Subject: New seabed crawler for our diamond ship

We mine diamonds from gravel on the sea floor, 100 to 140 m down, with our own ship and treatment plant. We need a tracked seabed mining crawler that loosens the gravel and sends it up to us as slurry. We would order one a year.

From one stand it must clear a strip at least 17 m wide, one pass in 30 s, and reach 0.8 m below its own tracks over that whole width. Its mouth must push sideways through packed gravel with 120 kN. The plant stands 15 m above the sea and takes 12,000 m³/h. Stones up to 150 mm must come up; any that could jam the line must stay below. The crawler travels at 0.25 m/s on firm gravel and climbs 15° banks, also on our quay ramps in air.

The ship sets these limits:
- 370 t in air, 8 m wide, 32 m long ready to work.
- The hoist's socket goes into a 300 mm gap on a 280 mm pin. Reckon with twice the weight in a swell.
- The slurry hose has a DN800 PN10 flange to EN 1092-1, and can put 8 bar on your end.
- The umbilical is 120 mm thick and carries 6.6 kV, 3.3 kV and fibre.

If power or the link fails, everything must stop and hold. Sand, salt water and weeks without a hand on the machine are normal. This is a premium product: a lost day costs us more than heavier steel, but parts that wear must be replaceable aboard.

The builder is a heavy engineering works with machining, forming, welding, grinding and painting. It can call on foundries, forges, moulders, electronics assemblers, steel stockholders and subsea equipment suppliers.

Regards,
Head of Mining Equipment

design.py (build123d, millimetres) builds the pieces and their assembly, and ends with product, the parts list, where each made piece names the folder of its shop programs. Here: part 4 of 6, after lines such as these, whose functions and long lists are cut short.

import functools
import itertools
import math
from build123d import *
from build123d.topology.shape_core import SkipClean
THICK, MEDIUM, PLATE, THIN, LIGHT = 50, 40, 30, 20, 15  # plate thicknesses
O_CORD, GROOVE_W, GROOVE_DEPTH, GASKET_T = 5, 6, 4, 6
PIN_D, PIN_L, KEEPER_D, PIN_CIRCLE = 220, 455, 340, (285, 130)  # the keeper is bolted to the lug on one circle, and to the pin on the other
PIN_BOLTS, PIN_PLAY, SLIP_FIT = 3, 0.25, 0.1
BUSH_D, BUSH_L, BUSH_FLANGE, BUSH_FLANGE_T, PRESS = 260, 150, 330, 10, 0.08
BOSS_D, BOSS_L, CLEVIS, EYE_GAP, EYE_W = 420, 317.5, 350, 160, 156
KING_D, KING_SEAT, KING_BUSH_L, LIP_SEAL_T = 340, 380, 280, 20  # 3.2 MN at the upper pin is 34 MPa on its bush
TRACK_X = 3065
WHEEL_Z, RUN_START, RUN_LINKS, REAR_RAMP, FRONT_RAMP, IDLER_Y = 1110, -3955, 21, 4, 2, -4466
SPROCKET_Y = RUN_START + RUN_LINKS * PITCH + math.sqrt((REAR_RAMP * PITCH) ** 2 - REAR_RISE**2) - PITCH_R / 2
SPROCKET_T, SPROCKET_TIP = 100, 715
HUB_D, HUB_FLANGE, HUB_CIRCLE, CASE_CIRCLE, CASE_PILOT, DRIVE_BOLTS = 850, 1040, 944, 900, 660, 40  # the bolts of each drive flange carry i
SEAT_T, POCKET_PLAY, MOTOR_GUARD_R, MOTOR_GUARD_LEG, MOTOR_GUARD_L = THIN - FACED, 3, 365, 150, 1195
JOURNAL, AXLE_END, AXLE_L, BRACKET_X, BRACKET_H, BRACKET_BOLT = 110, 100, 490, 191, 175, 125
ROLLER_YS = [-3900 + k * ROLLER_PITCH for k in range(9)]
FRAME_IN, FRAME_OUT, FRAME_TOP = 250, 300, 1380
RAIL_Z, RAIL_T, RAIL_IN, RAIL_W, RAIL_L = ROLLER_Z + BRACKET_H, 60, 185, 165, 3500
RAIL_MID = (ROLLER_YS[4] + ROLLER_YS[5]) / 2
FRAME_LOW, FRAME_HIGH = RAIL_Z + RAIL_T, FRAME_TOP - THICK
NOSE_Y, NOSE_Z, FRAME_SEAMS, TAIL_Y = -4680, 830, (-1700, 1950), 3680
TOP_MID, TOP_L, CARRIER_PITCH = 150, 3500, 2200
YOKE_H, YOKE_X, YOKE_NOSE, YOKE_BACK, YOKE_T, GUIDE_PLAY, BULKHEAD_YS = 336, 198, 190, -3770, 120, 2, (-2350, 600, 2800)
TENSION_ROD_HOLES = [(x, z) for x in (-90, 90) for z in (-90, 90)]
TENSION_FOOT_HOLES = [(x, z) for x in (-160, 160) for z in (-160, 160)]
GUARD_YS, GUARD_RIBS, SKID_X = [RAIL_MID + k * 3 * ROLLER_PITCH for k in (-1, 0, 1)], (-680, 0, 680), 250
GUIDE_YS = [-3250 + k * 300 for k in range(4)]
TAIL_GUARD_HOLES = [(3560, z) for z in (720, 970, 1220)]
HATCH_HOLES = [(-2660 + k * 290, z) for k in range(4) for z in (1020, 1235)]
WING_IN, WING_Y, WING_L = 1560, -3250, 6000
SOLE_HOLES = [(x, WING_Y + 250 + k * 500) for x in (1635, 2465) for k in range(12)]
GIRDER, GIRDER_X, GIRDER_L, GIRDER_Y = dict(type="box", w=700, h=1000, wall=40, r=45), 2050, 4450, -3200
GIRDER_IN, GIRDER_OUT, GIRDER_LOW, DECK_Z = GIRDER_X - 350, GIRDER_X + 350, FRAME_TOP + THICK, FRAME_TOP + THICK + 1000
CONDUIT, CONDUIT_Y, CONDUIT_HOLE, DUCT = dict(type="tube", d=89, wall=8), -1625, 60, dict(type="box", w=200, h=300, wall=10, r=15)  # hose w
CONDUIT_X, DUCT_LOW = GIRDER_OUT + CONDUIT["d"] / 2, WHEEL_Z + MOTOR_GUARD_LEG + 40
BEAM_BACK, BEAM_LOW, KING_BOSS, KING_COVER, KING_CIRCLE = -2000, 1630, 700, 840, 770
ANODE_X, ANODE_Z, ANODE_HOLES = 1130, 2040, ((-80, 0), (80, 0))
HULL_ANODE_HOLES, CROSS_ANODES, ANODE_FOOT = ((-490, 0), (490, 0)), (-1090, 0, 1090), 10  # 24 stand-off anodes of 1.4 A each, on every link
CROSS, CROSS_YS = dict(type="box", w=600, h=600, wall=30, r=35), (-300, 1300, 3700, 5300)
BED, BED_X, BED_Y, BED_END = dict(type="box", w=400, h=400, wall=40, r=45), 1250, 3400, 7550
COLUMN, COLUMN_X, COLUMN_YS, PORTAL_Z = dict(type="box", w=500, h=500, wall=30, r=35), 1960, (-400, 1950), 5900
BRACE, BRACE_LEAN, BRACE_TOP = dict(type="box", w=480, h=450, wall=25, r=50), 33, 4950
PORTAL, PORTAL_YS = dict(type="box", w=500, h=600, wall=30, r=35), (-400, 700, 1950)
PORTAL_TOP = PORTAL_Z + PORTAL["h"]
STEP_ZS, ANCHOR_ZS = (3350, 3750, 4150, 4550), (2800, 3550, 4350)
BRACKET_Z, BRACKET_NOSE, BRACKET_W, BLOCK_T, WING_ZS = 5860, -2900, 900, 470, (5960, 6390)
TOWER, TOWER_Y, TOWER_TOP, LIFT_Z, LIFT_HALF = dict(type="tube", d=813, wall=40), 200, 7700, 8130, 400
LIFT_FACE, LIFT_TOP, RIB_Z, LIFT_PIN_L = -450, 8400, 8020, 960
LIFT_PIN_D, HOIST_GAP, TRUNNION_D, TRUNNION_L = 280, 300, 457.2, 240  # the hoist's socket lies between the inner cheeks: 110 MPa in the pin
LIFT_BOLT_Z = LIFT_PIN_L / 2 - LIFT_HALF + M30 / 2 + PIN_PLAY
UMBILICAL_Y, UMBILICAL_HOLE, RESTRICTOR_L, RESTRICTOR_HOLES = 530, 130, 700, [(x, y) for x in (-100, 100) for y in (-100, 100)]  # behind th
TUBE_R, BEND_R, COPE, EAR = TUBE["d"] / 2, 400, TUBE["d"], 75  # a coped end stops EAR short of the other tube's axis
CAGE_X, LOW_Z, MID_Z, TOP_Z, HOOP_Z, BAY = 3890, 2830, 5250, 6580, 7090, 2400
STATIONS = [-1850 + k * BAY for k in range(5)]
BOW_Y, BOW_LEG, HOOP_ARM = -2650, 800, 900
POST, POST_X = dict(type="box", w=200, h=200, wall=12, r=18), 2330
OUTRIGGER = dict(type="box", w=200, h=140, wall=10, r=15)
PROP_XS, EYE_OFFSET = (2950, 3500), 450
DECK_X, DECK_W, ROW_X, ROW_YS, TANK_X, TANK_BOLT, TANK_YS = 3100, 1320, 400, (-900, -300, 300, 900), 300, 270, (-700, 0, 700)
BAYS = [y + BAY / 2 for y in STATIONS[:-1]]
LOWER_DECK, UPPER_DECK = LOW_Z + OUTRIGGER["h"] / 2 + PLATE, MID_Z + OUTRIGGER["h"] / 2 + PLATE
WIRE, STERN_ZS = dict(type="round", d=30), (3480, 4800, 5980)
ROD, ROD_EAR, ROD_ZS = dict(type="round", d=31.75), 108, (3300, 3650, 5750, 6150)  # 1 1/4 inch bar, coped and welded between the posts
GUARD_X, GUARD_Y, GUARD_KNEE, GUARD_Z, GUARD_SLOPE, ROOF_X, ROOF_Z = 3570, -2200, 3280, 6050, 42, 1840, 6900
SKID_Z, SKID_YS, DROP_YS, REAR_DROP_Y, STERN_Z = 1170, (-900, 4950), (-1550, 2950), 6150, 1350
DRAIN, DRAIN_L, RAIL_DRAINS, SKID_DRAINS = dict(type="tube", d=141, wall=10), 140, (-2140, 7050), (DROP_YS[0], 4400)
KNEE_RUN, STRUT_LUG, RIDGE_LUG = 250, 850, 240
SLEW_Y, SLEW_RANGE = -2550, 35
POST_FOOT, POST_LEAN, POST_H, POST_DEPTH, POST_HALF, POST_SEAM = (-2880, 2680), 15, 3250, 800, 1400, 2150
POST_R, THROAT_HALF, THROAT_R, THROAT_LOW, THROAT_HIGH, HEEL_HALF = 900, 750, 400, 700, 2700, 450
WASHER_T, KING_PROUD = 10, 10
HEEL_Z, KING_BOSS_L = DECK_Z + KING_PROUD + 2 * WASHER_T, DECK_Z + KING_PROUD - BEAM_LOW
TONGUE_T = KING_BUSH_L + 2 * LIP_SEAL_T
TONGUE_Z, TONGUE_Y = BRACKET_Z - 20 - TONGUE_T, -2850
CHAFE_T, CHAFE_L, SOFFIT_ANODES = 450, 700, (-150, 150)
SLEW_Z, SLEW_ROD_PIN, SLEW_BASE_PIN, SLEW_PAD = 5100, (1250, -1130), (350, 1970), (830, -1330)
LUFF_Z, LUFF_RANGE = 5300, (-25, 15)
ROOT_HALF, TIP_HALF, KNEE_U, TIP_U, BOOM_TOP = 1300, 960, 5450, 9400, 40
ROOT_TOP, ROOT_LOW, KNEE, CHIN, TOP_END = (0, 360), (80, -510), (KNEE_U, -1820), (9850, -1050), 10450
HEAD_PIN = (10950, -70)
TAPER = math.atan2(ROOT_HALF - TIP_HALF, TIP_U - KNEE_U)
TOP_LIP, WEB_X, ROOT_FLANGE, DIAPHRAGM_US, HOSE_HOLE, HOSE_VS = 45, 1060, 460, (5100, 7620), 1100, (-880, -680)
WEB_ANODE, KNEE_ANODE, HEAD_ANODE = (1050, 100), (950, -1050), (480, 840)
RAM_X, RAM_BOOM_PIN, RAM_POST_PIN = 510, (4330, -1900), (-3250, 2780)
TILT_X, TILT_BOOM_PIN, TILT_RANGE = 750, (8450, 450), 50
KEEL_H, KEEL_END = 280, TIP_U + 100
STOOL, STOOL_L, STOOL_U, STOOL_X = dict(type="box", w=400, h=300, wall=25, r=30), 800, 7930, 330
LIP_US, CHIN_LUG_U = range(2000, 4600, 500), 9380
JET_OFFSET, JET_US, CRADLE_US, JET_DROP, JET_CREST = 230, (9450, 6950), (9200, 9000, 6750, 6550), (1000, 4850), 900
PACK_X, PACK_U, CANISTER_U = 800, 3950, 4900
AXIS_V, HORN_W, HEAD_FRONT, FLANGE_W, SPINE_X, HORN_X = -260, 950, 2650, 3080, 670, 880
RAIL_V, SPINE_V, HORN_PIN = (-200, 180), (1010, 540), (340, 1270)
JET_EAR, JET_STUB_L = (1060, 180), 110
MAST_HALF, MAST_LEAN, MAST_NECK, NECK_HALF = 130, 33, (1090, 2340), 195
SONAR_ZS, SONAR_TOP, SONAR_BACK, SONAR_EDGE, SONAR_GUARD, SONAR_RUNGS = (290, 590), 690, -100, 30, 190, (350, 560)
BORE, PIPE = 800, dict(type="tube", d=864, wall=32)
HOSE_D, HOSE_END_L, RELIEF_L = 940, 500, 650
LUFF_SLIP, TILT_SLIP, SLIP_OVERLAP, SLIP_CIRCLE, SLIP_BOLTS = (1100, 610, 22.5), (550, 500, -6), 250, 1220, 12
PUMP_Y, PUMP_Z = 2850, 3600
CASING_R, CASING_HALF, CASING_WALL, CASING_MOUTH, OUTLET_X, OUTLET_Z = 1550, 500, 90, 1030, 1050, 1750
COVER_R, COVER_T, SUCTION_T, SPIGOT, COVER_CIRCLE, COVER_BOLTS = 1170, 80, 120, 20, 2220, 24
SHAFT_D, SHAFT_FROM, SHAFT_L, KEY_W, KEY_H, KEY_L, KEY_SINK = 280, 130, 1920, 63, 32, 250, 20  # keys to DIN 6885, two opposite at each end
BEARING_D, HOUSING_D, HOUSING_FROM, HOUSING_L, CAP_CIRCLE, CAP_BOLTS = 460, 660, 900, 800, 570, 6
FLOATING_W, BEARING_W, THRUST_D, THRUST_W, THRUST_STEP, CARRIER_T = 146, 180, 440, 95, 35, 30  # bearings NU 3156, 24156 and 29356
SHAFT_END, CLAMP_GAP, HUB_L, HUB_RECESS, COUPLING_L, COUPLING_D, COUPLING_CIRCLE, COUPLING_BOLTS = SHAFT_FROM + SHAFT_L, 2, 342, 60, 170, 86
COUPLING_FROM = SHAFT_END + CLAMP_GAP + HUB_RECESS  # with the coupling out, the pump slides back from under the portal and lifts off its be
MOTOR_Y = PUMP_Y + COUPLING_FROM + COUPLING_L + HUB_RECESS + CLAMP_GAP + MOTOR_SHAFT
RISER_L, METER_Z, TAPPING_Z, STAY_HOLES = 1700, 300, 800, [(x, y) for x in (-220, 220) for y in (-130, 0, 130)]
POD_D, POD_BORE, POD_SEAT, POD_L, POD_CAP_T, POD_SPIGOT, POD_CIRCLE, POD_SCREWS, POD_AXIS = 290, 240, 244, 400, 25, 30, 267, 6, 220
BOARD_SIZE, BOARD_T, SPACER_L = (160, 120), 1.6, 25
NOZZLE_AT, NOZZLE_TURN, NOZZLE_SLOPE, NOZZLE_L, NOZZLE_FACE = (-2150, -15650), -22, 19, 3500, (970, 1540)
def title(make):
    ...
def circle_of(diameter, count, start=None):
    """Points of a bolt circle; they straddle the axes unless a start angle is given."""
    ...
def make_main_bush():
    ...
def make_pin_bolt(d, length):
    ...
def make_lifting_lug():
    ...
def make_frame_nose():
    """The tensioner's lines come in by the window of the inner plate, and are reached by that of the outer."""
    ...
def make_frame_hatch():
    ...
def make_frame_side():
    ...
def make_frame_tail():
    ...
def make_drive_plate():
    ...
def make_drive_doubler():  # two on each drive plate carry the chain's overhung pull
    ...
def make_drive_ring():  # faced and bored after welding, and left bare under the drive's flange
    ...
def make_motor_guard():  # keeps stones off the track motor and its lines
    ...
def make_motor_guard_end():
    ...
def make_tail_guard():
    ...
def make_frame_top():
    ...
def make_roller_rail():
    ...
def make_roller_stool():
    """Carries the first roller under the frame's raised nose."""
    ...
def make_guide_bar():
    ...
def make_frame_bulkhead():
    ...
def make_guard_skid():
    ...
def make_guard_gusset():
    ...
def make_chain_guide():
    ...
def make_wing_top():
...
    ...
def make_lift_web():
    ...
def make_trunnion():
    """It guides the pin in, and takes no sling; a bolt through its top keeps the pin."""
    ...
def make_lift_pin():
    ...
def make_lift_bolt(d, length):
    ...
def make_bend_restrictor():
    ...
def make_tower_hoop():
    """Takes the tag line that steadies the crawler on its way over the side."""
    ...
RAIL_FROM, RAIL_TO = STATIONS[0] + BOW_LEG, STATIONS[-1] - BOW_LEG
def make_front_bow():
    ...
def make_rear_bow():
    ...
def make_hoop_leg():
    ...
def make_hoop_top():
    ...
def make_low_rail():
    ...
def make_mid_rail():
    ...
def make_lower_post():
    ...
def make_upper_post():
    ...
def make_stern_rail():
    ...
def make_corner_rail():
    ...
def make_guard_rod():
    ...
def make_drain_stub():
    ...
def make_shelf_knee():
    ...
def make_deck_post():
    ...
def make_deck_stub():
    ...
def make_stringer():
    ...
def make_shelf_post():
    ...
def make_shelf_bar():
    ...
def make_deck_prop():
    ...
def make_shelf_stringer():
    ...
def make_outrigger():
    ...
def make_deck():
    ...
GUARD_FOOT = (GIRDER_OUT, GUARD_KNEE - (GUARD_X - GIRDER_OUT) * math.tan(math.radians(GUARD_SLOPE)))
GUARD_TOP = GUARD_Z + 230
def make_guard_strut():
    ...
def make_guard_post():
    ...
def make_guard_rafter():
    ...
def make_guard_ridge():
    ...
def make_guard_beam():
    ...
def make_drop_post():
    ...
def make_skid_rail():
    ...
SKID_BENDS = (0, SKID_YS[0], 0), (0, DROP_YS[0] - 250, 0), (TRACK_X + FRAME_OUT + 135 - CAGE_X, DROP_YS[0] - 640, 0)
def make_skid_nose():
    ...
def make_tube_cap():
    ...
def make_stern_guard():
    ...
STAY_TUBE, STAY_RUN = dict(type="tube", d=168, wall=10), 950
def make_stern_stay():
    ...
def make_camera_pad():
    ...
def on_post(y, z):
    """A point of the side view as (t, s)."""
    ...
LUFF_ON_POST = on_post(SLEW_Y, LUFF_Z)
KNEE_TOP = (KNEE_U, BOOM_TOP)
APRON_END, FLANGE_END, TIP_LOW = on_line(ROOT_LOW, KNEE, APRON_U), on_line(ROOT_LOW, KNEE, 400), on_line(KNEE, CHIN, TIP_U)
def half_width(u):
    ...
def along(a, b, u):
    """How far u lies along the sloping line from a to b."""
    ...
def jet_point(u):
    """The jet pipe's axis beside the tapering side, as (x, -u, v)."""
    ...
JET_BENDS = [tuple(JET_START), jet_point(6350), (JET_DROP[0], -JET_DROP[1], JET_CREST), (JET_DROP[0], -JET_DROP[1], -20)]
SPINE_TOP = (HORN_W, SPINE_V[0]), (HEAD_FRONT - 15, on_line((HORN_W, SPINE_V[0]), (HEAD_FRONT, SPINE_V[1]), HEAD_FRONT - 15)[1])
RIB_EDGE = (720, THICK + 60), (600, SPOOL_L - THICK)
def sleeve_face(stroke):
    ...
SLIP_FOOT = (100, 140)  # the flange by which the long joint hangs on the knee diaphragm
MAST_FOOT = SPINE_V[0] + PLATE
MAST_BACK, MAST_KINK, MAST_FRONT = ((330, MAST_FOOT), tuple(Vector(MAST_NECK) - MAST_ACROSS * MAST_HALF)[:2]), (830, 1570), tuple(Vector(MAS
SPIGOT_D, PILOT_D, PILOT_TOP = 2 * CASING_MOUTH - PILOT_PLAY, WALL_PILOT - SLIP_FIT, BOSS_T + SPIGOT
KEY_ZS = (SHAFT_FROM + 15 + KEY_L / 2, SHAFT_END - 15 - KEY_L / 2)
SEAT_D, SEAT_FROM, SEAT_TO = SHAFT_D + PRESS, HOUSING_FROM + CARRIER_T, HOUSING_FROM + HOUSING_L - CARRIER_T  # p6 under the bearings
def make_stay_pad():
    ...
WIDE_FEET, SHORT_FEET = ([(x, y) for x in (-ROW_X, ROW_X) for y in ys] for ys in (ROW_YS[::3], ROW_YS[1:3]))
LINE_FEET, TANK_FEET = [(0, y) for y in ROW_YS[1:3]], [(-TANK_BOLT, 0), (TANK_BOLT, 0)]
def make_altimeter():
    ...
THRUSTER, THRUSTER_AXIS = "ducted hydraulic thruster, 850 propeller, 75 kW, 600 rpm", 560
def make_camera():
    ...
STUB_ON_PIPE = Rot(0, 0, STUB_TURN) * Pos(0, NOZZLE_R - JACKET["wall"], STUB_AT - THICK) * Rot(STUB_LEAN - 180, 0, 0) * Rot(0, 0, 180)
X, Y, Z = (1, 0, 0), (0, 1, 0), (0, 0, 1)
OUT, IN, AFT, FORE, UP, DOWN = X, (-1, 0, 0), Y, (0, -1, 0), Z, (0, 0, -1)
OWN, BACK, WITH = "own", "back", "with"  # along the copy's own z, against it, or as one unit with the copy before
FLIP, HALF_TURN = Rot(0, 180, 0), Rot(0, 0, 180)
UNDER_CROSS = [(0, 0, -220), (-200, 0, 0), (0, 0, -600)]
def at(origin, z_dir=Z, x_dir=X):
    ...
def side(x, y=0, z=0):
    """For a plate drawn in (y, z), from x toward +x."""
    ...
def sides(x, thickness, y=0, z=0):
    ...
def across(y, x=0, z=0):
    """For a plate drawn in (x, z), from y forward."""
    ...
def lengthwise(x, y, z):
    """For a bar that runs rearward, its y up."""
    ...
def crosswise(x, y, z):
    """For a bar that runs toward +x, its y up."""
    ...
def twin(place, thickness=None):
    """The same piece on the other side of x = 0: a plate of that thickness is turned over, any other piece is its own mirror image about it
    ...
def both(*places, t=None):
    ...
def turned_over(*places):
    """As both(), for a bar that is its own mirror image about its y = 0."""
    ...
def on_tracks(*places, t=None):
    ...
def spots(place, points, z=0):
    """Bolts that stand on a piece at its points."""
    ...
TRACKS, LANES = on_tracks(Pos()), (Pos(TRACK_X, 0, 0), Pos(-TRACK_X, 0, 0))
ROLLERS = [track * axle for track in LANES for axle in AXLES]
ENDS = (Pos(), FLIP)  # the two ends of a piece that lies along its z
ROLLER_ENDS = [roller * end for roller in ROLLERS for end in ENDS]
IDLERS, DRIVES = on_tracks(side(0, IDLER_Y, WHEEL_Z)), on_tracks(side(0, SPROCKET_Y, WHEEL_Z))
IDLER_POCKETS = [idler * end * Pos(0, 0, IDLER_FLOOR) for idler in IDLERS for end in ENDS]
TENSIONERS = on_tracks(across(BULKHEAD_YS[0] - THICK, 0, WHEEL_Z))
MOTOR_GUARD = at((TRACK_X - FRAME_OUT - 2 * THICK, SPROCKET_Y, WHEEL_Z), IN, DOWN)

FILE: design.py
RAIL_BARS = [at((hand * (RAIL_IN + RAIL_W / 2), RAIL_MID, RAIL_Z + RAIL_T / 2), way, (hand, 0, 0)) for hand in (-1, 1) for way in (FORE, AFT)]
ROLLER_STOOLS = [at((hand * (FRAME_OUT - 60), ROLLER_YS[0] - hand * 170, (RAIL_Z + NOSE_Z) / 2), (0, hand, 0), (hand, 0, 0)) for hand in (-1, 1)]
GUIDE_BARS = [lengthwise(hand * (FRAME_IN - THICK / 2), NOSE_Y, WHEEL_Z + up * (YOKE_H / 2 + GUIDE_PLAY + THICK / 2)) for hand in (-1, 1) for up in (-1, 1)]
WING_PLATE = at((WING_SLOPE[0][0], WING_Y, WING_SLOPE[0][1]), AFT, (WING_SLOPE[1][1] - WING_SLOPE[0][1], 0, WING_SLOPE[0][0] - WING_SLOPE[1][0])) * Pos(PLATE / 2, -540)
ROLLER_BOLTS = [at((y, BRACKET_H - THICK, x * (BRACKET_X + THICK / 2)), FORE) for x in (-1, 1) for y in (-BRACKET_BOLT, BRACKET_BOLT)]


def leaning(angle):
    """Up, leaning rearward by angle."""
    return Vector(0, math.sin(math.radians(angle)), math.cos(math.radians(angle)))


def radial(place, thickness, count, start=0):
    """For ribs drawn in (r, z), round the z of place."""
    return [place * Rot(0, 0, start + k * 360 / count) * across(thickness / 2) for k in range(count)]


def joining(a, b, x_dir):
    """For a bar from point a toward point b."""
    return at(a, Vector(b) - Vector(a), x_dir)


CROSSES = [crosswise(-GIRDER_IN, y, DECK_Z - CROSS["h"] / 2 - BED["h"] * (y > BED_Y)) * HALF_TURN for y in CROSS_YS]
BRACE_FOOT = at((COLUMN_X, COLUMN_YS[0] - COLUMN["h"] / 2 - BRACE_REACH, DECK_Z), leaning(BRACE_LEAN))
brace_face = lambda z: BRACE_FOOT.position.Y - BRACE["h"] / 2 / leaning(BRACE_LEAN).Z + (z - DECK_Z) * math.tan(math.radians(BRACE_LEAN))
STEPS = [Pos(COLUMN_X, brace_face(z), z) for z in STEP_ZS]
LOWER_KING, UPPER_KING = at((0, SLEW_Y, DECK_Z + KING_PROUD), DOWN, IN), lengthwise(0, BRACKET_NOSE, BRACKET_Z + BLOCK_T / 2)
KING_PINS = [at((0, SLEW_Y, BEAM_LOW), DOWN), UPPER_KING * BLOCK_FACE]
KING_BEARINGS = [Pos(0, SLEW_Y, z) for z in (HEEL_Z, TONGUE_Z)]
KING_SEALS = [bearing * end for bearing in KING_BEARINGS for end in (Pos(0, 0, LIP_SEAL_T) * FLIP, Pos(0, 0, TONGUE_T - LIP_SEAL_T))]
ANODES = both(across(GIRDER_Y - THICK, ANODE_X, ANODE_Z))
STERN_ANODES = [at((x, BED_END + BED["h"], DECK_Z - BED["h"] / 2), AFT) for x in TAIL_ANODES]
BELLY_ANODES = [at(cross.position + Vector(GIRDER_IN + x, 0, -CROSS["h"] / 2), DOWN) for cross in CROSSES for x in CROSS_ANODES]
SPLICE_Y, ALTIMETER_PAD = GIRDER_Y + GIRDER_L, at((0, BED_END + BED["h"] / 2, DECK_Z - BED["h"]), DOWN)
CAGE_SIDES, LEVELS = both(Pos(CAGE_X, 0, 0)), (LOW_Z, MID_Z)
OUTRIGGER_YS = (STATIONS[0] + 350, *STATIONS[1:-1], STATIONS[-1] - 550)
OUTRIGGERS = [*((y, z) for z in LEVELS for y in OUTRIGGER_YS), *((y, TOP_Z) for y in STATIONS[1:-1])]
GUARD_CORNERS = [(x, GUARD_Y, z) for x, z in (GUARD_FOOT, (GUARD_X, GUARD_KNEE), (GUARD_X, GUARD_TOP), (ROOF_X, ROOF_Z), (-ROOF_X, ROOF_Z))]
GUARD_TUBES = [joining(a, b, Y) for a, b in zip(GUARD_CORNERS, GUARD_CORNERS[1:])]
SKID = Pos(CAGE_X, 0, SKID_Z)
GUARD_LUGS = [*both(GUARD_TUBES[0] * at((-TUBE_R, PLATE / 2, STRUT_LUG), FORE, Z), t=PLATE), *both(GUARD_TUBES[3] * at((-TUBE_R, PLATE / 2, RIDGE_LUG), FORE, Z), t=PLATE)]
DRAINS = [at((CAGE_X, y, z - EAR), DOWN, Y) for z, ys in ((LOW_Z, RAIL_DRAINS), (SKID_Z, SKID_DRAINS)) for y in ys]
TUBE_ENDS = [SKID * at(SKID_BENDS[2], Vector(SKID_BENDS[2]) - Vector(SKID_BENDS[1]), Z), SKID * lengthwise(0, SKID_YS[1], 0), at((CAGE_X - HOOP_ARM, REAR_DROP_Y, STERN_Z), IN, Y)]
STAY = at((CAGE_X, REAR_DROP_Y - TUBE_R - STAY_RUN, LOW_Z - TUBE_R), (0, 1, -1), IN)
CAMERA_PADS = [*both(Pos(COLUMN_X, PORTAL_FACE + 120, PORTAL_TOP)), at((COLUMN_X - BRACE["w"] / 2, -800, 4820), IN, UP)]
TOWER_FOOT = Pos(0, TOWER_Y, PORTAL_TOP + THICK)
TRUNNIONS, RESTRICTOR = both(crosswise(LIFT_HALF, TOWER_Y, LIFT_Z)), Pos(0, TOWER_Y + UMBILICAL_Y, TOWER_TOP)
STAY_PAD = Pos(-OUTLET_X, PORTAL_YS[2], PORTAL_TOP)

# The slew post's own frames
POST_FRONT = at((0, *POST_FOOT), leaning(POST_LEAN + 90), IN)
POST_WALLS = [POST_FRONT, POST_FRONT * Pos(0, 0, POST_DEPTH - THICK)]
post_side = lambda x: at((x, *POST_FOOT), X, leaning(POST_LEAN + 90))
post_sides = lambda x: [post_side(x - THICK), post_side(-x)]
CLEVIS_OUT, EYE_OUT = CLEVIS / 2 + THICK, EYE_GAP / 2 + THICK
LUFF_X, HEAD_X = POST_HALF - CLEVIS_OUT, TIP_HALF - CLEVIS_OUT
LUFF_PINS = both(post_side(POST_HALF) * Pos(*LUFF_ON_POST))
POST_ANODES = [POST_FRONT * at((0, THROAT_HIGH, POST_DEPTH / 2 + t), FORE) for t in SOFFIT_ANODES]
CHAFE_TUBE = POST_FRONT * crosswise(-CHAFE_L / 2, THROAT_LOW + TUBE_R, CHAFE_T)

# The boom's and the head's own frames
BOOM, HEAD = Pos(0, SLEW_Y, LUFF_Z), Pos(0, SLEW_Y - HEAD_PIN[0], LUFF_Z + HEAD_PIN[1])


def on_link(link, x, u, v):
    return link.position + Vector(x, -u, v)


def link_sides(link, x, thickness):
    """For plates drawn in (u, v), their outer faces at x."""
    return [link * at((place, 0, 0), IN, FORE) for place in (x, thickness - x)]


def link_clevis(link, x):
    return [*link_sides(link, x + EYE_OUT, THICK), *link_sides(link, x - EYE_GAP / 2, THICK)]


def slope(link, a, b):
    """For a plate drawn in x and the way from a to b; it lies under that line."""
    return at(on_link(link, 0, *a), (0, a[1] - b[1], a[0] - b[0]))


def level(link, v):
    return slope(link, (0, v), (1, v))


def bosses(link, x):
    return both(link * crosswise(x - BOSS_L / 2, 0, 0))


def bushes(link, x):
    return [boss * end for boss in bosses(link, x) for end in (FLIP, Pos(0, 0, BOSS_L))]


def shims(link, x):
    return [bush * Pos(0, 0, BUSH_FLANGE_T) for bush in bushes(link, x)]


def anode_bolts(anodes):
    return [spot for anode in anodes for spot in spots(anode, HULL_ANODE_HOLES, ANODE_FOOT)]


TAPERED = at(on_link(BOOM, ROOT_HALF, KNEE_U, 0), (-math.cos(TAPER), math.sin(TAPER), 0), (-math.sin(TAPER), -math.cos(TAPER), 0)) * Pos(-KNEE_U, 0)
ROOF, APRON, BELLY = slope(BOOM, ROOT_TOP, KNEE_TOP) * Pos(0, 0, -PLATE), slope(BOOM, APRON_END, KNEE), slope(BOOM, KNEE, CHIN)
PACK = ROOF * Pos(PACK_X, along(ROOT_TOP, KNEE_TOP, PACK_U)) * FLIP
CANISTER = APRON * Pos(0, along(APRON_END, KNEE, CANISTER_U), THICK)
STOOL_TOP = Pos(on_link(BOOM, STOOL_X, STOOL_U, BOOM_TOP + PLATE + STOOL["h"])) * Rot(0, 0, 90)
JET_WAY, OFF_TAPER = Vector(math.sin(TAPER), math.cos(TAPER), 0), (math.cos(TAPER), -math.sin(TAPER), 0)
JET_ENDS = [BOOM * at(jet_point(u), JET_WAY, Z) for u in JET_US]
HEAD_PINS = both(HEAD * side(TIP_HALF))
HEAD_AXIS = HEAD * across(0, 0, AXIS_V)
SPOOL = HEAD_AXIS * Pos(0, 0, HEAD_FRONT + THICK)
ELBOW_END = BOOM * at(JET_BENDS[-1], DOWN)
CRADLES = [at(on_link(BOOM, half_width(u), u, 0), -JET_WAY, JET_WAY.cross(Vector(Z))) for u in CRADLE_US]
LUFF_BARREL, TILT_BARREL = at(on_link(BOOM, 0, DIAPHRAGM_US[0] + SLIP_FOOT[0], HOSE_VS[0]), AFT), SPOOL * FLIP * Pos(0, 0, GASKET_T)
LUFF_SLEEVE, TILT_SLEEVE = LUFF_BARREL * Pos(0, 0, LUFF_SLIP[1]), TILT_BARREL * Pos(0, 0, TILT_SLIP[1])
KNEE_END, ROOT_END, HEAD_END = LUFF_BARREL * FLIP, LUFF_SLEEVE * Pos(0, 0, sleeve_face(LUFF_SLIP[0])), TILT_SLEEVE * Pos(0, 0, sleeve_face(TILT_SLIP[0]))
WEB_ANODES, KNEE_ANODES = both(at(on_link(BOOM, WEB_X - MEDIUM, *WEB_ANODE), IN, Y)), both(at(on_link(BOOM, KNEE_ANODE[0], DIAPHRAGM_US[0] + MEDIUM, KNEE_ANODE[1]), FORE, Z))
HEAD_ANODES = [slope(HEAD, *SPINE_TOP) * Pos(hand * HEAD_ANODE[0], HEAD_ANODE[1], PLATE) * Rot(0, 0, 90) for hand in (1, -1)]
JET_HOSE_ENDS = [SPOOL * Pos(*JET_EAR) * FLIP, JET_ENDS[0] * FLIP, ELBOW_END * Pos(0, 0, PLATE)]
KEELS = both(*(BOOM * at((TILT_X + hand * (EYE_GAP + THICK) / 2, -DIAPHRAGM_US[1] - MEDIUM, BOOM_TOP - KEEL_H / 2), FORE) for hand in (-1, 1)))
MAST_STRIPS = [slope(HEAD, a, b) * at((0, 8, way * LIGHT / 2), Y) for a, b, way in ((*MAST_BACK, 1), ((MAST_KINK[0], MAST_FOOT), MAST_KINK, -1), (MAST_KINK, MAST_FRONT, -1))]
NECK = at(on_link(HEAD, 0, *MAST_NECK), leaning(-MAST_LEAN), IN)
SONAR_FOOT = NECK * Pos(0, 0, THIN + PLATE)
SONAR = SONAR_FOOT * lengthwise(0, SONAR_BACK, 0)
upright = lambda place, x, y: place * Pos(x, y) * FLIP * side(-PLATE / 2)  # for a lug on top of a slope
HEAD_LUGS = [upright(slope(HEAD, *SPINE_TOP), hand * (SPINE_X - PLATE / 2), 1610) for hand in (1, -1)]
SPOOL_LUG = upright(slope(SPOOL, *((z, r) for r, z in RIB_EDGE)), 0, 100)
BOOM_LUGS = [upright(ROOF, hand * (ROOT_HALF - 60), 900) for hand in (1, -1)]
CHIN_LUGS = [BELLY * side(hand * (TIP_HALF - PLATE) - PLATE / 2, along(KNEE, CHIN, CHIN_LUG_U), MEDIUM) for hand in (1, -1)]
POST_LUGS = [POST_FRONT * Pos(hand * (POST_HALF - 120), POST_H, POST_DEPTH / 2) * at((PLATE / 2, 0, 0), IN, Z) for hand in (1, -1)]


def cylinder(base, tip, block):
    """The places of a barrel and of its rod; the valve block looks toward block."""
    way = (Vector(tip) - Vector(base)).normalized()
    return [at(pin, Vector(block) - way * way.dot(Vector(block)), way) for pin in (base, tip)]


SLEW_RAMS = [cylinder((hand * SLEW_BASE_PIN[0], SLEW_BASE_PIN[1], SLEW_Z), (hand * SLEW_ROD_PIN[0], SLEW_ROD_PIN[1], SLEW_Z), (hand, 0, 0)) for hand in (1, -1)]
LUFF_RAMS = [cylinder(on_link(BOOM, hand * RAM_X, *RAM_BOOM_PIN), (hand * RAM_X, *RAM_POST_PIN), DOWN) for hand in (1, -1)]
TILT_RAMS = [cylinder(on_link(BOOM, hand * TILT_X, *TILT_BOOM_PIN), on_link(HEAD, hand * TILT_X, *HORN_PIN), UP) for hand in (1, -1)]
EYE_PINS = dict(
    frame=both(Pos(*SLEW_BASE_PIN, SLEW_Z + EYE_OUT)),
    post=[*both(post_side(RAM_X + EYE_OUT) * Pos(*on_post(*RAM_POST_PIN))), *both(Pos(*SLEW_ROD_PIN, SLEW_Z + EYE_OUT))],
    boom=[*both(side(*on_link(BOOM, RAM_X + EYE_OUT, *RAM_BOOM_PIN))), *both(side(*on_link(BOOM, TILT_X + EYE_OUT, *TILT_BOOM_PIN)))],
    head=both(side(*on_link(HEAD, TILT_X + EYE_OUT, *HORN_PIN))),
)

# The pump, and what stands on the decks
PUMP = lengthwise(0, PUMP_Y, PUMP_Z)
on_shaft = lambda z: PUMP * Pos(0, 0, z)
SUCTION_COVER, SHAFT_COVER, MOTOR_AT = on_shaft(-CASING_HALF) * FLIP, on_shaft(CASING_HALF), on_shaft(MOTOR_Y - PUMP_Y)
HOUSING, FRONT_BEARING, REAR_BEARING = (on_shaft(z) for z in (HOUSING_FROM, SEAT_FROM, SEAT_TO - BEARING_W))
BEARING_CAPS = [HOUSING * FLIP, on_shaft(HOUSING_FROM + HOUSING_L)]
IMPELLER_CAP, OUTLET = on_shaft(SHAFT_FROM) * Rot(180, 0, 0), Pos(-OUTLET_X, PUMP_Y, PUMP_Z + OUTLET_Z + GASKET_T)
GLAND, SHAFT_PLATE, RISER = SHAFT_COVER * Pos(0, 0, PILOT_TOP), on_shaft(SHAFT_END + CLAMP_GAP), OUTLET * Pos(0, 0, THICK)
HUBS = [on_shaft(COUPLING_FROM), on_shaft(COUPLING_FROM + COUPLING_L) * FLIP]
RELIEF = SUCTION_COVER * Pos(0, 0, SUCTION_T)
INLET, TAPPING = RELIEF * Pos(0, 0, GASKET_T + RELIEF_L), RISER * at((0, PIPE["d"] / 2, TAPPING_Z), AFT)
KEYS = [[on_shaft(z) * turn * side(SHAFT_D / 2 - KEY_SINK) for turn in (Pos(), HALF_TURN)] for z in KEY_ZS]


def on_deck(z, hand, bay, row=0, y=0):
    """A unit's place on the deck at z: hand 1 is the side at +x; row -1 is the inner row of holes, 1 the outer."""
    return Pos(hand * (DECK_X + row * ROW_X), BAYS[bay] + y, z)


HANDS, HALF_BAY = (1, -1), sum(ROW_YS[2:]) / 2
FILTERS, ACCUMULATORS, VALVE_PACKS = ([on_deck(LOWER_DECK, hand, 0, row, y) for hand in HANDS] for row, y in ((-1, -HALF_BAY), (1, HALF_BAY), (-1, HALF_BAY)))
POWER_UNITS, (RESERVOIR, JET_PUMP) = ([on_deck(LOWER_DECK, hand, bay) for hand in HANDS] for bay in (1, 2))
THRUSTERS = [on_deck(LOWER_DECK, hand, 3) * Rot(0, 0, 90 - 90 * hand) for hand in HANDS]  # motors inboard
PROPELLERS = [place * side(0, 0, THRUSTER_AXIS) for place in THRUSTERS]
DRUMS = [on_deck(UPPER_DECK, hand, 0, -1, -HALF_BAY) for hand in HANDS]
TANKS = [on_deck(UPPER_DECK, hand, bay, TANK_X / ROW_X, TANK_YS[k]) for hand, bay, k in ((1, 0, 0), (1, 0, 1), (1, 0, 2), (1, 1, 0), (1, 2, 0), (1, 2, 1), (-1, 0, 0), (-1, 0, 1), (-1, 0, 2))]
POD_CLAMPS = [on_deck(UPPER_DECK, hand, 1, -1, y) for hand, y in ((1, -HALF_BAY), (1, HALF_BAY), (-1, -HALF_BAY))]
SUPPLY_UNIT, GREASE_PUMP, TERMINATION = on_deck(UPPER_DECK, -1, 1, -1, HALF_BAY), on_deck(UPPER_DECK, 1, 2, -1, HALF_BAY), on_deck(UPPER_DECK, -1, 2)
EARTH = TERMINATION * Pos(180, 800)
NAVIGATION, TRANSPONDER = (on_deck(UPPER_DECK, -1, 3, -1, y) for y in (-HALF_BAY, HALF_BAY))
PODS = [clamp * at((0, 0, POD_AXIS), FORE, UP) for clamp in POD_CLAMPS]
BOARD_CAPS, BLIND_CAPS = ([pod * end * Pos(0, 0, POD_L / 2) for pod in PODS] for end in ENDS)
POD_CAPS = [cap for pair in zip(BOARD_CAPS, BLIND_CAPS) for cap in pair]
BOARDS = [cap * Pos(0, 0, -POD_SPIGOT - SPACER_L) * FLIP for cap in BOARD_CAPS]
UNIT_FEET = [([*POWER_UNITS, RESERVOIR, JET_PUMP], WIDE_FEET), ([*THRUSTERS, TERMINATION], SHORT_FEET),
             ([*FILTERS, *ACCUMULATORS, *VALVE_PACKS, *DRUMS, *POD_CLAMPS, SUPPLY_UNIT, GREASE_PUMP, NAVIGATION, TRANSPONDER], LINE_FEET)]

# The nozzle
NOZZLE = Pos(*NOZZLE_AT) * Rot(0, 0, NOZZLE_TURN)
NOZZLE_BORE = NOZZLE * at((0, *NOZZLE_FACE), -leaning(90 - NOZZLE_SLOPE))
STUB = NOZZLE_BORE * Pos(0, 0, THICK) * STUB_ON_PIPE
TO_MOUTH = list(NOZZLE_BORE.z_axis.direction)

# ---- Parts list, welds and order of work
COPIES = []
NO_SEAM = {("Frame nose", "Wing top"), ("Drive plate", "Wing top"), ("Brace", "Step"), ("Knee side", "Knee belly"), ("Knee side", "Knee top"), ("Apron", "Lower strake"),
           ("Tip belly", "Tip lug"), ("Head top", "Lifting lug"), ("Mast foot", "Mast back"), ("Frame top", "Drive doubler"), ("Drive doubler", "Roller rail")}  # these only meet at an edge


def fit(make, places, stage, way=UP, body="frame", sets=1):
    """The copies of one line of the parts list: the stage of the build that takes them, the side that they come from, and the body that carries them.
    sets: the copies are shared among so many like sub-assemblies, whose number stands for {} in stage and body."""
    piece, line = title(make), []
    count = len(names(piece=piece))
    for k, place in enumerate(places):
        number, shape = k * sets // len(places) + 1, place * make()
        line.append(dict(piece=piece, name=f"{piece}-{count + k + 1}", line=len(COPIES), shape=shape, box=shape.bounding_box(optimal=False), place=place,
                         stage=stage.format(number), body=body.format(number), way=way))
    COPIES.extend(line)
    return [copy["shape"] for copy in line]


def copies_of(**words):
    return [copy for copy in COPIES if all(copy[key] == value for key, value in words.items())]


def names(**words):
    return [copy["name"] for copy in copies_of(**words)]


def meet(a, b, gap=0.24):
    """Whether two copies lie against each other on more than an edge."""
    shared = sorted(min(q, s) - max(p, r) for p, q, r, s in zip(a["box"].min, a["box"].max, b["box"].min, b["box"].max))
    return shared[0] > -gap and shared[1] > 3 and a["shape"].distance_to(b["shape"]) <= gap


def welds(*stages):
    """Arc welds wherever two pieces of a weldment meet."""
    pieces = [copy for stage in stages for copy in copies_of(stage=stage)]
    crossed = lambda a, b: a["piece"] != b["piece"] and min(a["box"].max.X, b["box"].max.X) < 1 and max(a["box"].min.X, b["box"].min.X) > -1
    return [[a["name"], b["name"], "weld"] for a, b in itertools.combinations(pieces, 2) if (a["piece"], b["piece"]) not in NO_SEAM and not crossed(a, b) and meet(a, b)]


def seated(inner, outer, how="press"):
    return [[a["name"], b["name"], how] for a in copies_of(piece=inner) for b in copies_of(piece=outer) if meet(a, b)]


def move_of(copy):
    """The way in. A side or a path is given for the half at +x, and mirrored for the other; a number is the travel along the copy's own z;
    a function gives the path from the copy's place."""
    box, way, axis = copy["box"], copy["way"], copy["place"].z_axis.direction
    hand = lambda v: Vector(v[0] * (-1 if box.center().X < -1 else 1), v[1], v[2])
    if isinstance(way, dict):
        return way
    if callable(way):
        return {"path": [[round(v, 3) + 0 for v in leg] for leg in way(copy["place"])]}
    if isinstance(way, list):
        return {"path": [list(hand(leg)) for leg in way]}
    if isinstance(way, int):
        return {"from": [round(v, 6) + 0 for v in axis], "travel": way}
    way = axis if way == OWN else -axis if way == BACK else hand(way).normalized()
    return {"from": [round(v, 6) + 0 for v in way], "travel": round(sum(abs(v * s) for v, s in zip(way, box.size))) + 20}


def round_flange(flange, out, on=2500):
    """The way of a bolt that stands between two flanges: out of its hole, outward, and past the other flange."""
    return lambda place: [place.z_axis.direction * 130, (place.position - flange.position).normalized() * out, place.z_axis.direction * on]


def sideways(across, up):
    """The way of a bolt that stands round a lying shaft or pipe: out of its hole, to the nearer side, and up or down."""
    return lambda place: [place.z_axis.direction * 130, (math.copysign(across, place.position.X), 0, 0), (0, 0, up)]


def from_below(place):
    """The way to the pump's inlet: up between the first two cross members, and back."""
    return [(0, CROSS_YS[1] - CROSS["w"] / 2 - 150 - place.position.Y, 0), (0, 0, -3000)]


def beside_jet_pipe(place):
    """The way of a bolt or nut of the jet pipe's flanges: out of its hole, then up or down, away from the pipe."""
    return [place.z_axis.direction * 100, (0, 0, math.copysign(2000, place.position.Z - LUFF_Z))]


def off_deck(place):
    """The way of a bolt in a unit's foot: out of its hole, and across to the nearer edge of the deck."""
    x = place.position.X
    return [(0, 0, 65), (math.copysign(CAGE_X if abs(x) > DECK_X else POST_X + 160, x) - x, 0, 0)]


def past_tank(place):
    return [(0, 0, 65), (math.copysign(40, place.position.X * (abs(place.position.X) - DECK_X - TANK_X)), 0, 0), (0, 0, 2500)]


def steps(stage):
    """The steps of one stage: a copy at a time, but the bolts and nuts of one line that go in the same way together."""
    batches = {}
    for copy in copies_of(stage=stage):
        if copy["way"] != WITH:
            move, small = move_of(copy), copy["piece"].endswith(("bolt", "screw", "nut")) and not callable(copy["way"])
            step = batches.setdefault((copy["line"], str(move)) if small else copy["name"], {"put": [], **move})
        step["put"].append(copy["name"])
    return list(batches.values())


def group(name, *more):
    return {"group": name, "steps": [*steps(name), *more]}


def put(name, *legs):
    """Brings a group to its place along the legs of a path, which are counted from there outward."""
    return {"put": [f"@{name}"], "path": [list(leg) for leg in legs]}


if __name__ == "__main__":
    assembly = Compound(children=[
        *fit(make_cross_member, CROSSES[:1], "chassis"),  # Cross member
        *fit(make_girder, both(*(lengthwise(GIRDER_X, GIRDER_Y + k * GIRDER_L, GIRDER_LOW + GIRDER["h"] / 2) for k in range(2))), "chassis", OUT),  # Girder
        *fit(make_cross_member, CROSSES[1:], "chassis"),  # Cross member
        *fit(make_girder_sole, turned_over(at((GIRDER_X, WING_Y, FRAME_TOP + THICK / 2), AFT)), "chassis", DOWN),  # Girder sole
        *fit(make_girder_strap, both(Pos(GIRDER_X, SPLICE_Y, DECK_Z)), "chassis"),  # Girder strap
        *fit(make_web_strap, both(at((GIRDER_OUT, SPLICE_Y, GIRDER_LOW + GIRDER["h"] / 2), X, Z)), "chassis", OUT),  # Web strap
        *fit(make_hose_conduit, both(Pos(CONDUIT_X, CONDUIT_Y, GIRDER_LOW)), "chassis", OUT),  # Hose conduit
        *fit(make_hose_duct, both(Pos(GIRDER_IN - DUCT["w"] / 2, SPROCKET_Y, DUCT_LOW)), "chassis"),  # Hose duct
        *fit(make_girder_cap, both(across(GIRDER_Y + 2 * GIRDER_L + PLATE, GIRDER_X, GIRDER_LOW)), "chassis", AFT),  # Girder cap
        *fit(make_beam_web, [crosswise(-GIRDER_IN, BEAM_BACK - THICK / 2, (DECK_Z + BEAM_LOW) / 2)], "chassis"),  # Beam web
        *fit(make_beam_rib, both(lengthwise(KING_COVER / 2, GIRDER_Y, (DECK_Z + BEAM_LOW) / 2)), "chassis"),  # Beam rib
        *fit(make_beam_flange, both(Pos(0, 0, DECK_Z - THICK), t=THICK), "chassis"),  # Beam flange
        *fit(make_beam_flange, both(Pos(0, 0, BEAM_LOW), t=THICK), "chassis", FORE),  # Beam flange
        *fit(make_king_boss, [LOWER_KING], "chassis"),  # King boss
        *fit(make_beam_face, both(across(GIRDER_Y), t=THICK), "chassis", FORE),  # Beam face
        *fit(make_bed_beam, both(lengthwise(BED_X, BED_Y, DECK_Z - BED["h"] / 2)), "chassis"),  # Bed beam
        *fit(make_tail_beam, [at((-TAIL_HALF, BED_END + BED["h"] / 2, DECK_Z - BED["h"] / 2), X, DOWN)], "chassis", AFT),  # Tail beam
        *fit(make_column, both(*(Pos(COLUMN_X, y, DECK_Z) for y in COLUMN_YS)), "chassis"),  # Column
        *fit(make_brace, both(BRACE_FOOT), "chassis", FORE),  # Brace
        *fit(make_step_gusset, both(*(step * place for step in STEPS for place in sides(160, LIGHT)), t=LIGHT), "chassis", FORE),  # Step gusset
        *fit(make_step, both(*STEPS), "chassis", FORE),  # Step
        *fit(make_harness_eye, both(*(at((COLUMN_X - THIN / 2, brace_face(z), z), OUT, leaning(BRACE_LEAN)) for z in ANCHOR_ZS), t=THIN), "chassis", FORE),  # Harness eye
        *fit(make_portal_side, both(lengthwise(COLUMN_X, PORTAL_FACE, PORTAL_Z + PORTAL["h"] / 2)), "chassis"),  # Portal side
        *fit(make_portal_cap, both(across(PORTAL_FACE, COLUMN_X, PORTAL_Z), across(PORTAL_FACE + PORTAL_L + THIN, COLUMN_X, PORTAL_Z)), "chassis"),  # Portal cap
        *fit(make_portal_beam, [crosswise(PORTAL["w"] / 2 - COLUMN_X, y, PORTAL_Z + PORTAL["h"] / 2) * HALF_TURN for y in PORTAL_YS], "chassis"),  # Portal beam
        *fit(make_camera_pad, [*CAMERA_PADS, ALTIMETER_PAD], "chassis", OWN),  # Camera pad
        *fit(make_stay_pad, [STAY_PAD], "chassis"),  # Stay pad
        *fit(make_king_cheek, sides(BRACKET_W / 2, THICK), "chassis", FORE),  # King cheek
        *fit(make_king_block, [UPPER_KING], "chassis", FORE),  # King block
        *fit(make_king_face, [across(BRACKET_NOSE)], "chassis", FORE),  # King face
        *fit(make_king_wing, both(*(Pos(0, 0, z) for z in WING_ZS), t=THICK), "chassis", FORE),  # King wing
        *fit(make_anchor_hanger, sides(ANCHOR_HALF, THICK), "chassis", DOWN),  # Anchor hanger
        *fit(make_anchor_lug, [Pos(0, 0, SLEW_Z + EYE_GAP / 2), Pos(0, 0, SLEW_Z - EYE_OUT)], "chassis", AFT),  # Anchor lug
        *fit(make_anchor_web, [crosswise(-ANCHOR_HALF, BULKHEAD_Y, SLEW_Z)], "chassis", AFT),  # Anchor web
        *fit(make_anchor_bulkhead, [across(BULKHEAD_Y + THICK / 2)], "chassis", AFT),  # Anchor bulkhead
        *fit(make_tower_foot, [Pos(0, 0, PORTAL_TOP)], "chassis"),  # Tower foot
        *fit(make_tower, [TOWER_FOOT], "chassis"),  # Tower
        *fit(make_tower_gusset, radial(TOWER_FOOT, PLATE, 4, 45), "chassis"),  # Tower gusset
        *fit(make_tower_ring, [Pos(0, TOWER_Y, TOWER_TOP - THICK)], "chassis"),  # Tower ring

        *fit(make_inner_cheek, [place for k in range(2) for place in sides(HOIST_GAP / 2 + k * THICK, THICK, TOWER_Y)], "chassis"),  # Inner cheek
        *fit(make_lift_cheek, sides(LIFT_HALF - THICK, THICK, TOWER_Y), "chassis"),  # Lift cheek
        *fit(make_lift_face, [across(TOWER_Y + LIFT_FACE + PLATE)], "chassis"),  # Lift face
        *fit(make_lift_rib, [Pos(0, TOWER_Y, RIB_Z)], "chassis", FORE),  # Lift rib
        *fit(make_lift_web, [side(-PLATE / 2, TOWER_Y, z) for z in (TOWER_TOP, RIB_Z + PLATE)], "chassis", FORE),  # Lift web
        *fit(make_trunnion, TRUNNIONS, "chassis", OUT),  # Trunnion
        *fit(make_tower_hoop, [Pos(0, TOWER_Y + LIFT_FACE + PLATE / 2)], "chassis"),  # Tower hoop
        *fit(make_deck_stub, both(Pos(POST_X, STATIONS[0], DECK_Z)), "chassis"),  # Deck stub
        *fit(make_deck_post, both(*(Pos(POST_X, y, DECK_Z) for y in STATIONS[1:])), "chassis"),  # Deck post
        *fit(make_stringer, both(*(lengthwise(POST_X, y + POST["w"] / 2, z) for k, z in enumerate(LEVELS) for y in STATIONS[k:-1])), "chassis", OUT),  # Stringer
        *fit(make_shelf_stringer, both(lengthwise(POST_X, GUARD_Y + POST["w"] / 2, MID_Z)), "chassis", OUT),  # Shelf stringer
        *fit(make_shelf_post, both(Pos(POST_X, GUARD_Y, MID_Z - 130)), "chassis", FORE),  # Shelf post
        *fit(make_stern_rail, [crosswise(POST["w"] / 2 - POST_X, STATIONS[-1], z) for z in STERN_ZS], "chassis", AFT),  # Stern rail
        *fit(make_guard_beam, both(at((GUARD_X - EAR, GUARD_Y, GUARD_Z), IN, UP)), "chassis", OUT),  # Guard beam
        *fit(make_shelf_bar, both(crosswise(POST_X + POST["w"] / 2, GUARD_Y, MID_Z) * HALF_TURN), "chassis", OUT),  # Shelf bar
        *fit(make_shelf_knee, both(at((POST_X + POST["w"] / 2, GUARD_Y, MID_Z + OUTRIGGER["h"] / 2 + KNEE_RUN), (1, 0, -1), FORE)), "chassis", FORE),  # Shelf knee
        *fit(make_guard_strut, both(GUARD_TUBES[0]), "chassis", OUT),  # Guard strut
        *fit(make_guard_post, both(GUARD_TUBES[1]), "chassis", OUT),  # Guard post
        *fit(make_guard_rafter, both(GUARD_TUBES[2]), "chassis"),  # Guard rafter
        *fit(make_guard_ridge, GUARD_TUBES[3:], "chassis"),  # Guard ridge
        *fit(make_lifting_lug, GUARD_LUGS, "chassis", FORE),  # Lifting lug
        *fit(make_outrigger, both(*(crosswise(POST_X + POST["w"] / 2, y, z) * HALF_TURN for y, z in OUTRIGGERS)), "chassis", OUT),  # Outrigger
        *fit(make_corner_rail, both(*(at((CAGE_X - EAR, STATIONS[-1], z), IN, UP) for z in STERN_ZS)), "chassis", OUT),  # Corner rail
        *fit(make_deck, both(*(Pos(DECK_X, y, z - PLATE) for z in (LOWER_DECK, UPPER_DECK) for y in BAYS), t=PLATE), "chassis", OUT),  # Deck
        *fit(make_deck_prop, both(*(Pos(x, y, LOWER_DECK) for x in PROP_XS for y in OUTRIGGER_YS[1:])), "chassis", AFT),  # Deck prop
        *fit(make_earth_boss, [EARTH], "chassis"),  # Earth boss
        *fit(make_low_rail, both(*(lengthwise(CAGE_X, y, LOW_Z) for y in (RAIL_FROM, (RAIL_FROM + RAIL_TO) / 2))), "cage side {}", OUT, sets=2),  # Low rail
        *fit(make_lower_post, both(*(at((CAGE_X, y, LOW_Z + EAR), UP, Y) for y in STATIONS[1:-1])), "cage side {}", sets=2),  # Lower post
        *fit(make_guard_rod, both(*(lengthwise(CAGE_X, y + ROD_EAR, z) for y in STATIONS[:-1] for z in ROD_ZS[:2])), "cage side {}", sets=2),  # Guard rod
        *fit(make_mid_rail, both(at((CAGE_X, STATIONS[0] + EAR, MID_Z), AFT, UP), at((CAGE_X, STATIONS[-1] - EAR, MID_Z), FORE, UP)), "cage side {}", sets=2),  # Mid rail
        *fit(make_upper_post, both(*(at((CAGE_X, y, MID_Z + EAR), UP, Y) for y in STATIONS[1:-1])), "cage side {}", sets=2),  # Upper post
        *fit(make_guard_rod, both(*(lengthwise(CAGE_X, y + ROD_EAR, z) for y in STATIONS[:-1] for z in ROD_ZS[2:])), "cage side {}", sets=2),  # Guard rod
        *fit(make_mid_rail, both(at((CAGE_X, STATIONS[0] + EAR, TOP_Z), AFT, UP)), "cage side {}", sets=2),  # Mid rail
        *fit(make_low_rail, both(lengthwise(CAGE_X, STATIONS[2], TOP_Z)), "cage side {}", sets=2),  # Low rail
        *fit(make_rear_bow, CAGE_SIDES, "cage side {}", AFT, sets=2),  # Rear bow
        *fit(make_hoop_leg, turned_over(Pos(CAGE_X, STATIONS[0])), "cage side {}", FORE, sets=2),  # Hoop leg
        *fit(make_front_bow, CAGE_SIDES, "cage side {}", FORE, sets=2),  # Front bow
        *fit(make_harness_eye, both(*(at((CAGE_X + THIN / 2, y + way * EYE_OFFSET, z - TUBE_R), IN, Y) for z, ways in ((MID_Z, (-1, 1)), (TOP_Z, (-1,))) for y in STATIONS[1:-1] for way in ways), t=THIN), "cage side {}", OUT, sets=2),  # Harness eye
        *fit(make_drop_post, both(*(at((CAGE_X, y, SKID_Z + EAR), UP, Y) for y in DROP_YS)), "cage side {}", DOWN, sets=2),  # Drop post
        *fit(make_skid_rail, both(SKID * lengthwise(0, SKID_YS[0], 0)), "cage side {}", DOWN, sets=2),  # Skid rail
        *fit(make_skid_nose, [SKID, twin(SKID) * FLIP], "cage side {}", DOWN, sets=2),  # Skid nose
        *fit(make_stern_guard, turned_over(Pos(CAGE_X, REAR_DROP_Y)), "cage side {}", DOWN, sets=2),  # Stern guard
        *fit(make_stern_stay, both(STAY), "cage side {}", OUT, sets=2),  # Stern stay
        *fit(make_tube_cap, both(*TUBE_ENDS), "cage side {}", OWN, sets=2),  # Tube cap
        *fit(make_drain_stub, both(*DRAINS), "cage side {}", OWN, sets=2),  # Drain stub
        *fit(make_hoop_top, [crosswise(HOOP_ARM - CAGE_X, STATIONS[0], HOOP_Z)], "cage top"),  # Hoop top
        *fit(make_anode, ANODES, "fittings", OWN),  # Anode
        *fit(make_fitting_bolt, [spot for anode in ANODES for spot in spots(anode, ANODE_HOLES, 30)], "fittings", OWN),  # Fitting bolt
        *fit(make_hull_anode, STERN_ANODES, "fittings", OWN),  # Hull anode
        *fit(make_anode_bolt, anode_bolts(STERN_ANODES), "fittings", OWN),  # Anode bolt
        *fit(make_hull_anode, BELLY_ANODES, "fittings", UNDER_CROSS),  # Hull anode
        *fit(make_anode_bolt, anode_bolts(BELLY_ANODES), "fittings", UNDER_CROSS),  # Anode bolt
        *fit(make_lift_pin, [crosswise(-LIFT_PIN_L / 2, TOWER_Y, LIFT_Z)], "fittings", LIFT_PIN_L + TRUNNION_L),  # Lift pin
        *fit(make_lift_bolt, [trunnion * at((0, TRUNNION_D / 2, LIFT_BOLT_Z), Y) for trunnion in TRUNNIONS], "fittings", OWN),  # Lift bolt
        *fit(make_bend_restrictor, [RESTRICTOR], "fittings"),  # Bend restrictor
        *fit(make_pin_bolt, spots(RESTRICTOR, RESTRICTOR_HOLES, PLATE), "fittings", OWN),  # Pin bolt
        *fit(make_altimeter, [ALTIMETER_PAD * Pos(0, 0, THICK)], "fittings", OWN),  # Altimeter
        *fit(make_camera, [pad * Pos(0, 0, THICK) for pad in CAMERA_PADS], "fittings", OWN),  # Camera
        *fit(make_fitting_bolt, [pad * Pos(0, 0, THICK + PLATE) for pad in (*CAMERA_PADS, ALTIMETER_PAD)], "fittings", 330),  # Fitting bolt

        *fit(make_frame_top, on_tracks(lengthwise(0, TOP_MID, FRAME_TOP - THICK / 2), at((0, TOP_MID, FRAME_TOP - THICK / 2), FORE)), "track frame {}", sets=2),  # Frame top
        *fit(make_frame_bulkhead, on_tracks(*(across(y) for y in BULKHEAD_YS)), "track frame {}", DOWN, sets=2),  # Frame bulkhead
        *fit(make_frame_nose, on_tracks(*sides(FRAME_IN, THICK), t=THICK), "track frame {}", DOWN, sets=2),  # Frame nose
        *fit(make_guide_bar, on_tracks(*GUIDE_BARS), "track frame {}", FORE, sets=2),  # Guide bar
        *fit(make_frame_side, on_tracks(*both(lengthwise(FRAME_IN + THICK / 2, FRAME_SEAMS[0], (FRAME_LOW + FRAME_HIGH) / 2))), "track frame {}", DOWN, sets=2),  # Frame side
        *fit(make_frame_tail, on_tracks(side(FRAME_IN), t=THICK), "track frame {}", OUT, sets=2),  # Frame tail
        *fit(make_drive_plate, on_tracks(side(-FRAME_OUT), t=THICK), "track frame {}", IN, sets=2),  # Drive plate
        *fit(make_drive_doubler, on_tracks(*(side(-FRAME_OUT - k * THICK) for k in (1, 2)), t=THICK), "track frame {}", IN, sets=2),  # Drive doubler
        *fit(make_drive_ring, [drive * Pos(0, 0, -FRAME_IN) for drive in DRIVES], "track frame {}", OWN, sets=2),  # Drive ring
        *fit(make_motor_guard, turned_over(MOTOR_GUARD), "track frame {}", IN, sets=2),  # Motor guard
        *fit(make_motor_guard_end, turned_over(MOTOR_GUARD * Pos(0, 0, MOTOR_GUARD_L)), "track frame {}", IN, sets=2),  # Motor guard end
        *fit(make_roller_rail, [track * place for track in LANES for place in RAIL_BARS], "track frame {}", DOWN, sets=2),  # Roller rail
        *fit(make_roller_stool, [track * place for track in LANES for place in ROLLER_STOOLS], "track frame {}", DOWN, sets=2),  # Roller stool
        *fit(make_wing_top, turned_over(at(((TRACK_X - FRAME_OUT + WING_IN) / 2, WING_Y, FRAME_TOP - THICK / 2), AFT)), "track frame {}", sets=2),  # Wing top
        *fit(make_wing_gusset, both(*(across(WING_Y + THICK + k * (WING_L - THICK) / 3) for k in range(4)), t=THICK), "track frame {}", IN, sets=2),  # Wing gusset
        *fit(make_wing_slope, both(WING_PLATE), "track frame {}", DOWN, sets=2),  # Wing slope
        *fit(make_guard_gusset, on_tracks(*both(*(across(y + rib + MEDIUM / 2) for y in GUARD_YS for rib in GUARD_RIBS), t=MEDIUM), t=MEDIUM), "track frame {}", DOWN, sets=2),  # Guard gusset
        *fit(make_guard_skid, on_tracks(*(place for y in GUARD_YS for place in sides(SKID_X, MEDIUM, y)), t=MEDIUM), "track frame {}", DOWN, sets=2),  # Guard skid
        *fit(make_chain_guide, on_tracks(*both(*(across(y, 0, FRAME_TOP) for y in GUIDE_YS), t=MEDIUM), t=MEDIUM), "track frame {}", sets=2),  # Chain guide
        *fit(make_roller, ROLLERS, "roller {}", body="roller {}", sets=len(ROLLERS)),  # Roller
        *fit(make_roller_bush, [end * Pos(0, 0, ROLLER_FLOOR) for end in ROLLER_ENDS], "roller {}", OWN, "roller {}", len(ROLLERS)),  # Roller bush
        *fit(make_roller_axle, ROLLERS, "roller {}", OWN, sets=len(ROLLERS)),  # Roller axle
        *fit(make_roller_collar, [end * Pos(0, 0, ROLLER_FLOOR + COLLAR_Z) for end in ROLLER_ENDS], "roller {}", 120, sets=len(ROLLERS)),  # Roller collar
        *fit(make_roller_seal, [end * Pos(0, 0, ROLLER_FLOOR + FACE_SEAL_Z) for end in ROLLER_ENDS], "roller {}", 120, "roller {}", len(ROLLERS)),  # Roller seal
        *fit(make_roller_bracket, [end * Pos(0, 0, BRACKET_X) for end in ROLLER_ENDS], "roller {}", OWN, sets=len(ROLLERS)),  # Roller bracket
        *fit(make_oil_plug, [roller * Pos(0, 0, AXLE_L / 2) for roller in ROLLERS], "roller {}", OWN, sets=len(ROLLERS)),  # Oil plug
        *fit(make_yoke_back, on_tracks(at((-YOKE_X - THICK, YOKE_BACK + YOKE_T / 2, WHEEL_Z), X, UP)), "yoke {}", body="yoke {}", sets=2),  # Yoke back
        *fit(make_yoke_arm, on_tracks(*sides(YOKE_X, THICK, 0, WHEEL_Z), t=THICK), "yoke {}", FORE, "yoke {}", 2),  # Yoke arm
        *fit(make_idler, IDLERS, "idler {}", body="idler {}", sets=2),  # Idler
        *fit(make_main_bush, IDLER_POCKETS, "idler {}", OWN, "idler {}", 2),  # Main bush
        *fit(make_idler_collar, [pocket * Pos(0, 0, COLLAR_Z) for pocket in IDLER_POCKETS], "idler {}", OWN, "yoke {}", 2),  # Idler collar
        *fit(make_idler_seal, [pocket * Pos(0, 0, FACE_SEAL_Z) for pocket in IDLER_POCKETS], "idler {}", 60, "idler {}", 2),  # Idler seal
        *fit(make_tension_barrel, TENSIONERS, "tension cylinder {}", sets=2),  # Tension barrel
        *fit(make_tension_rod, TENSIONERS, "tension cylinder {}", WITH, "yoke {}", 2),  # Tension rod
        *fit(make_yoke_bolt, [spot for place in TENSIONERS for spot in spots(place, TENSION_ROD_HOLES, TENSION_L + YOKE_T)], "rod bolts {}", OWN, "yoke {}", 2),  # Yoke bolt
        *fit(make_idler_axle, IDLERS, "idler axle {}", OWN, "yoke {}", 2),  # Idler axle
        *fit(make_oil_plug, [idler * Pos(0, 0, AXLE_L / 2) for idler in IDLERS], "idler axle {}", OWN, "yoke {}", 2),  # Oil plug
        *fit(make_long_bolt, on_tracks(*both(across(IDLER_Y - (PIN_D - PIN_PLAY) / 2 - 90, YOKE_X + THICK / 2, WHEEL_Z))), "idler axle {}", OWN, "yoke {}", 2),  # Long bolt
        *fit(make_tension_bolt, [spot for place in TENSIONERS for spot in spots(place * FLIP, TENSION_FOOT_HOLES, THICK)], "barrel bolts {}", [(0, 130, 0), (0, 0, -1200)], sets=2),  # Tension bolt
        *fit(make_roller_bolt, [roller * place for roller in ROLLERS for place in ROLLER_BOLTS], "running gear {}", 700, sets=2),  # Roller bolt
        *fit(make_drive_case, DRIVES, "final drive {}", sets=2),  # Drive case
        *fit(make_drive_hub, DRIVES, "final drive {}", WITH, "sprocket {}", 2),  # Drive hub
        *fit(make_sprocket, DRIVES, "final drive {}", OWN, "sprocket {}", 2),  # Sprocket
        *fit(make_sprocket_bolt, [spot for place in DRIVES for spot in spots(place, circle_of(HUB_CIRCLE, DRIVE_BOLTS), SPROCKET_T / 2)], "final drive {}", OWN, "sprocket {}", 2),  # Sprocket bolt
        *fit(make_drive_bolt, [spot for place in DRIVES for spot in spots(place * FLIP, circle_of(CASE_CIRCLE, DRIVE_BOLTS), FRAME_OUT + 2 * THICK)], "running gear {}", OWN, sets=2),  # Drive bolt
        *fit(make_frame_hatch, on_tracks(side(FRAME_OUT), t=LIGHT), "running gear {}", OUT, sets=2),  # Frame hatch
        *fit(make_short_bolt, on_tracks(*spots(side(FRAME_OUT + LIGHT), HATCH_HOLES)), "running gear {}", OWN, sets=2),  # Short bolt
        *fit(make_tail_guard, on_tracks(side(FRAME_OUT), t=THIN), "running gear {}", OUT, sets=2),  # Tail guard
        *fit(make_guard_bolt, on_tracks(*spots(side(FRAME_OUT + THIN), TAIL_GUARD_HOLES)), "running gear {}", OWN, sets=2),  # Guard bolt
        *fit(make_frame_bolt, both(*spots(Pos(0, 0, GIRDER_LOW), [p for p in SOLE_HOLES if p[0] < GIRDER_X])), "sole bolts", [(0, 0, 130), (-300, 0, 0), (0, 0, -2500)]),  # Frame bolt
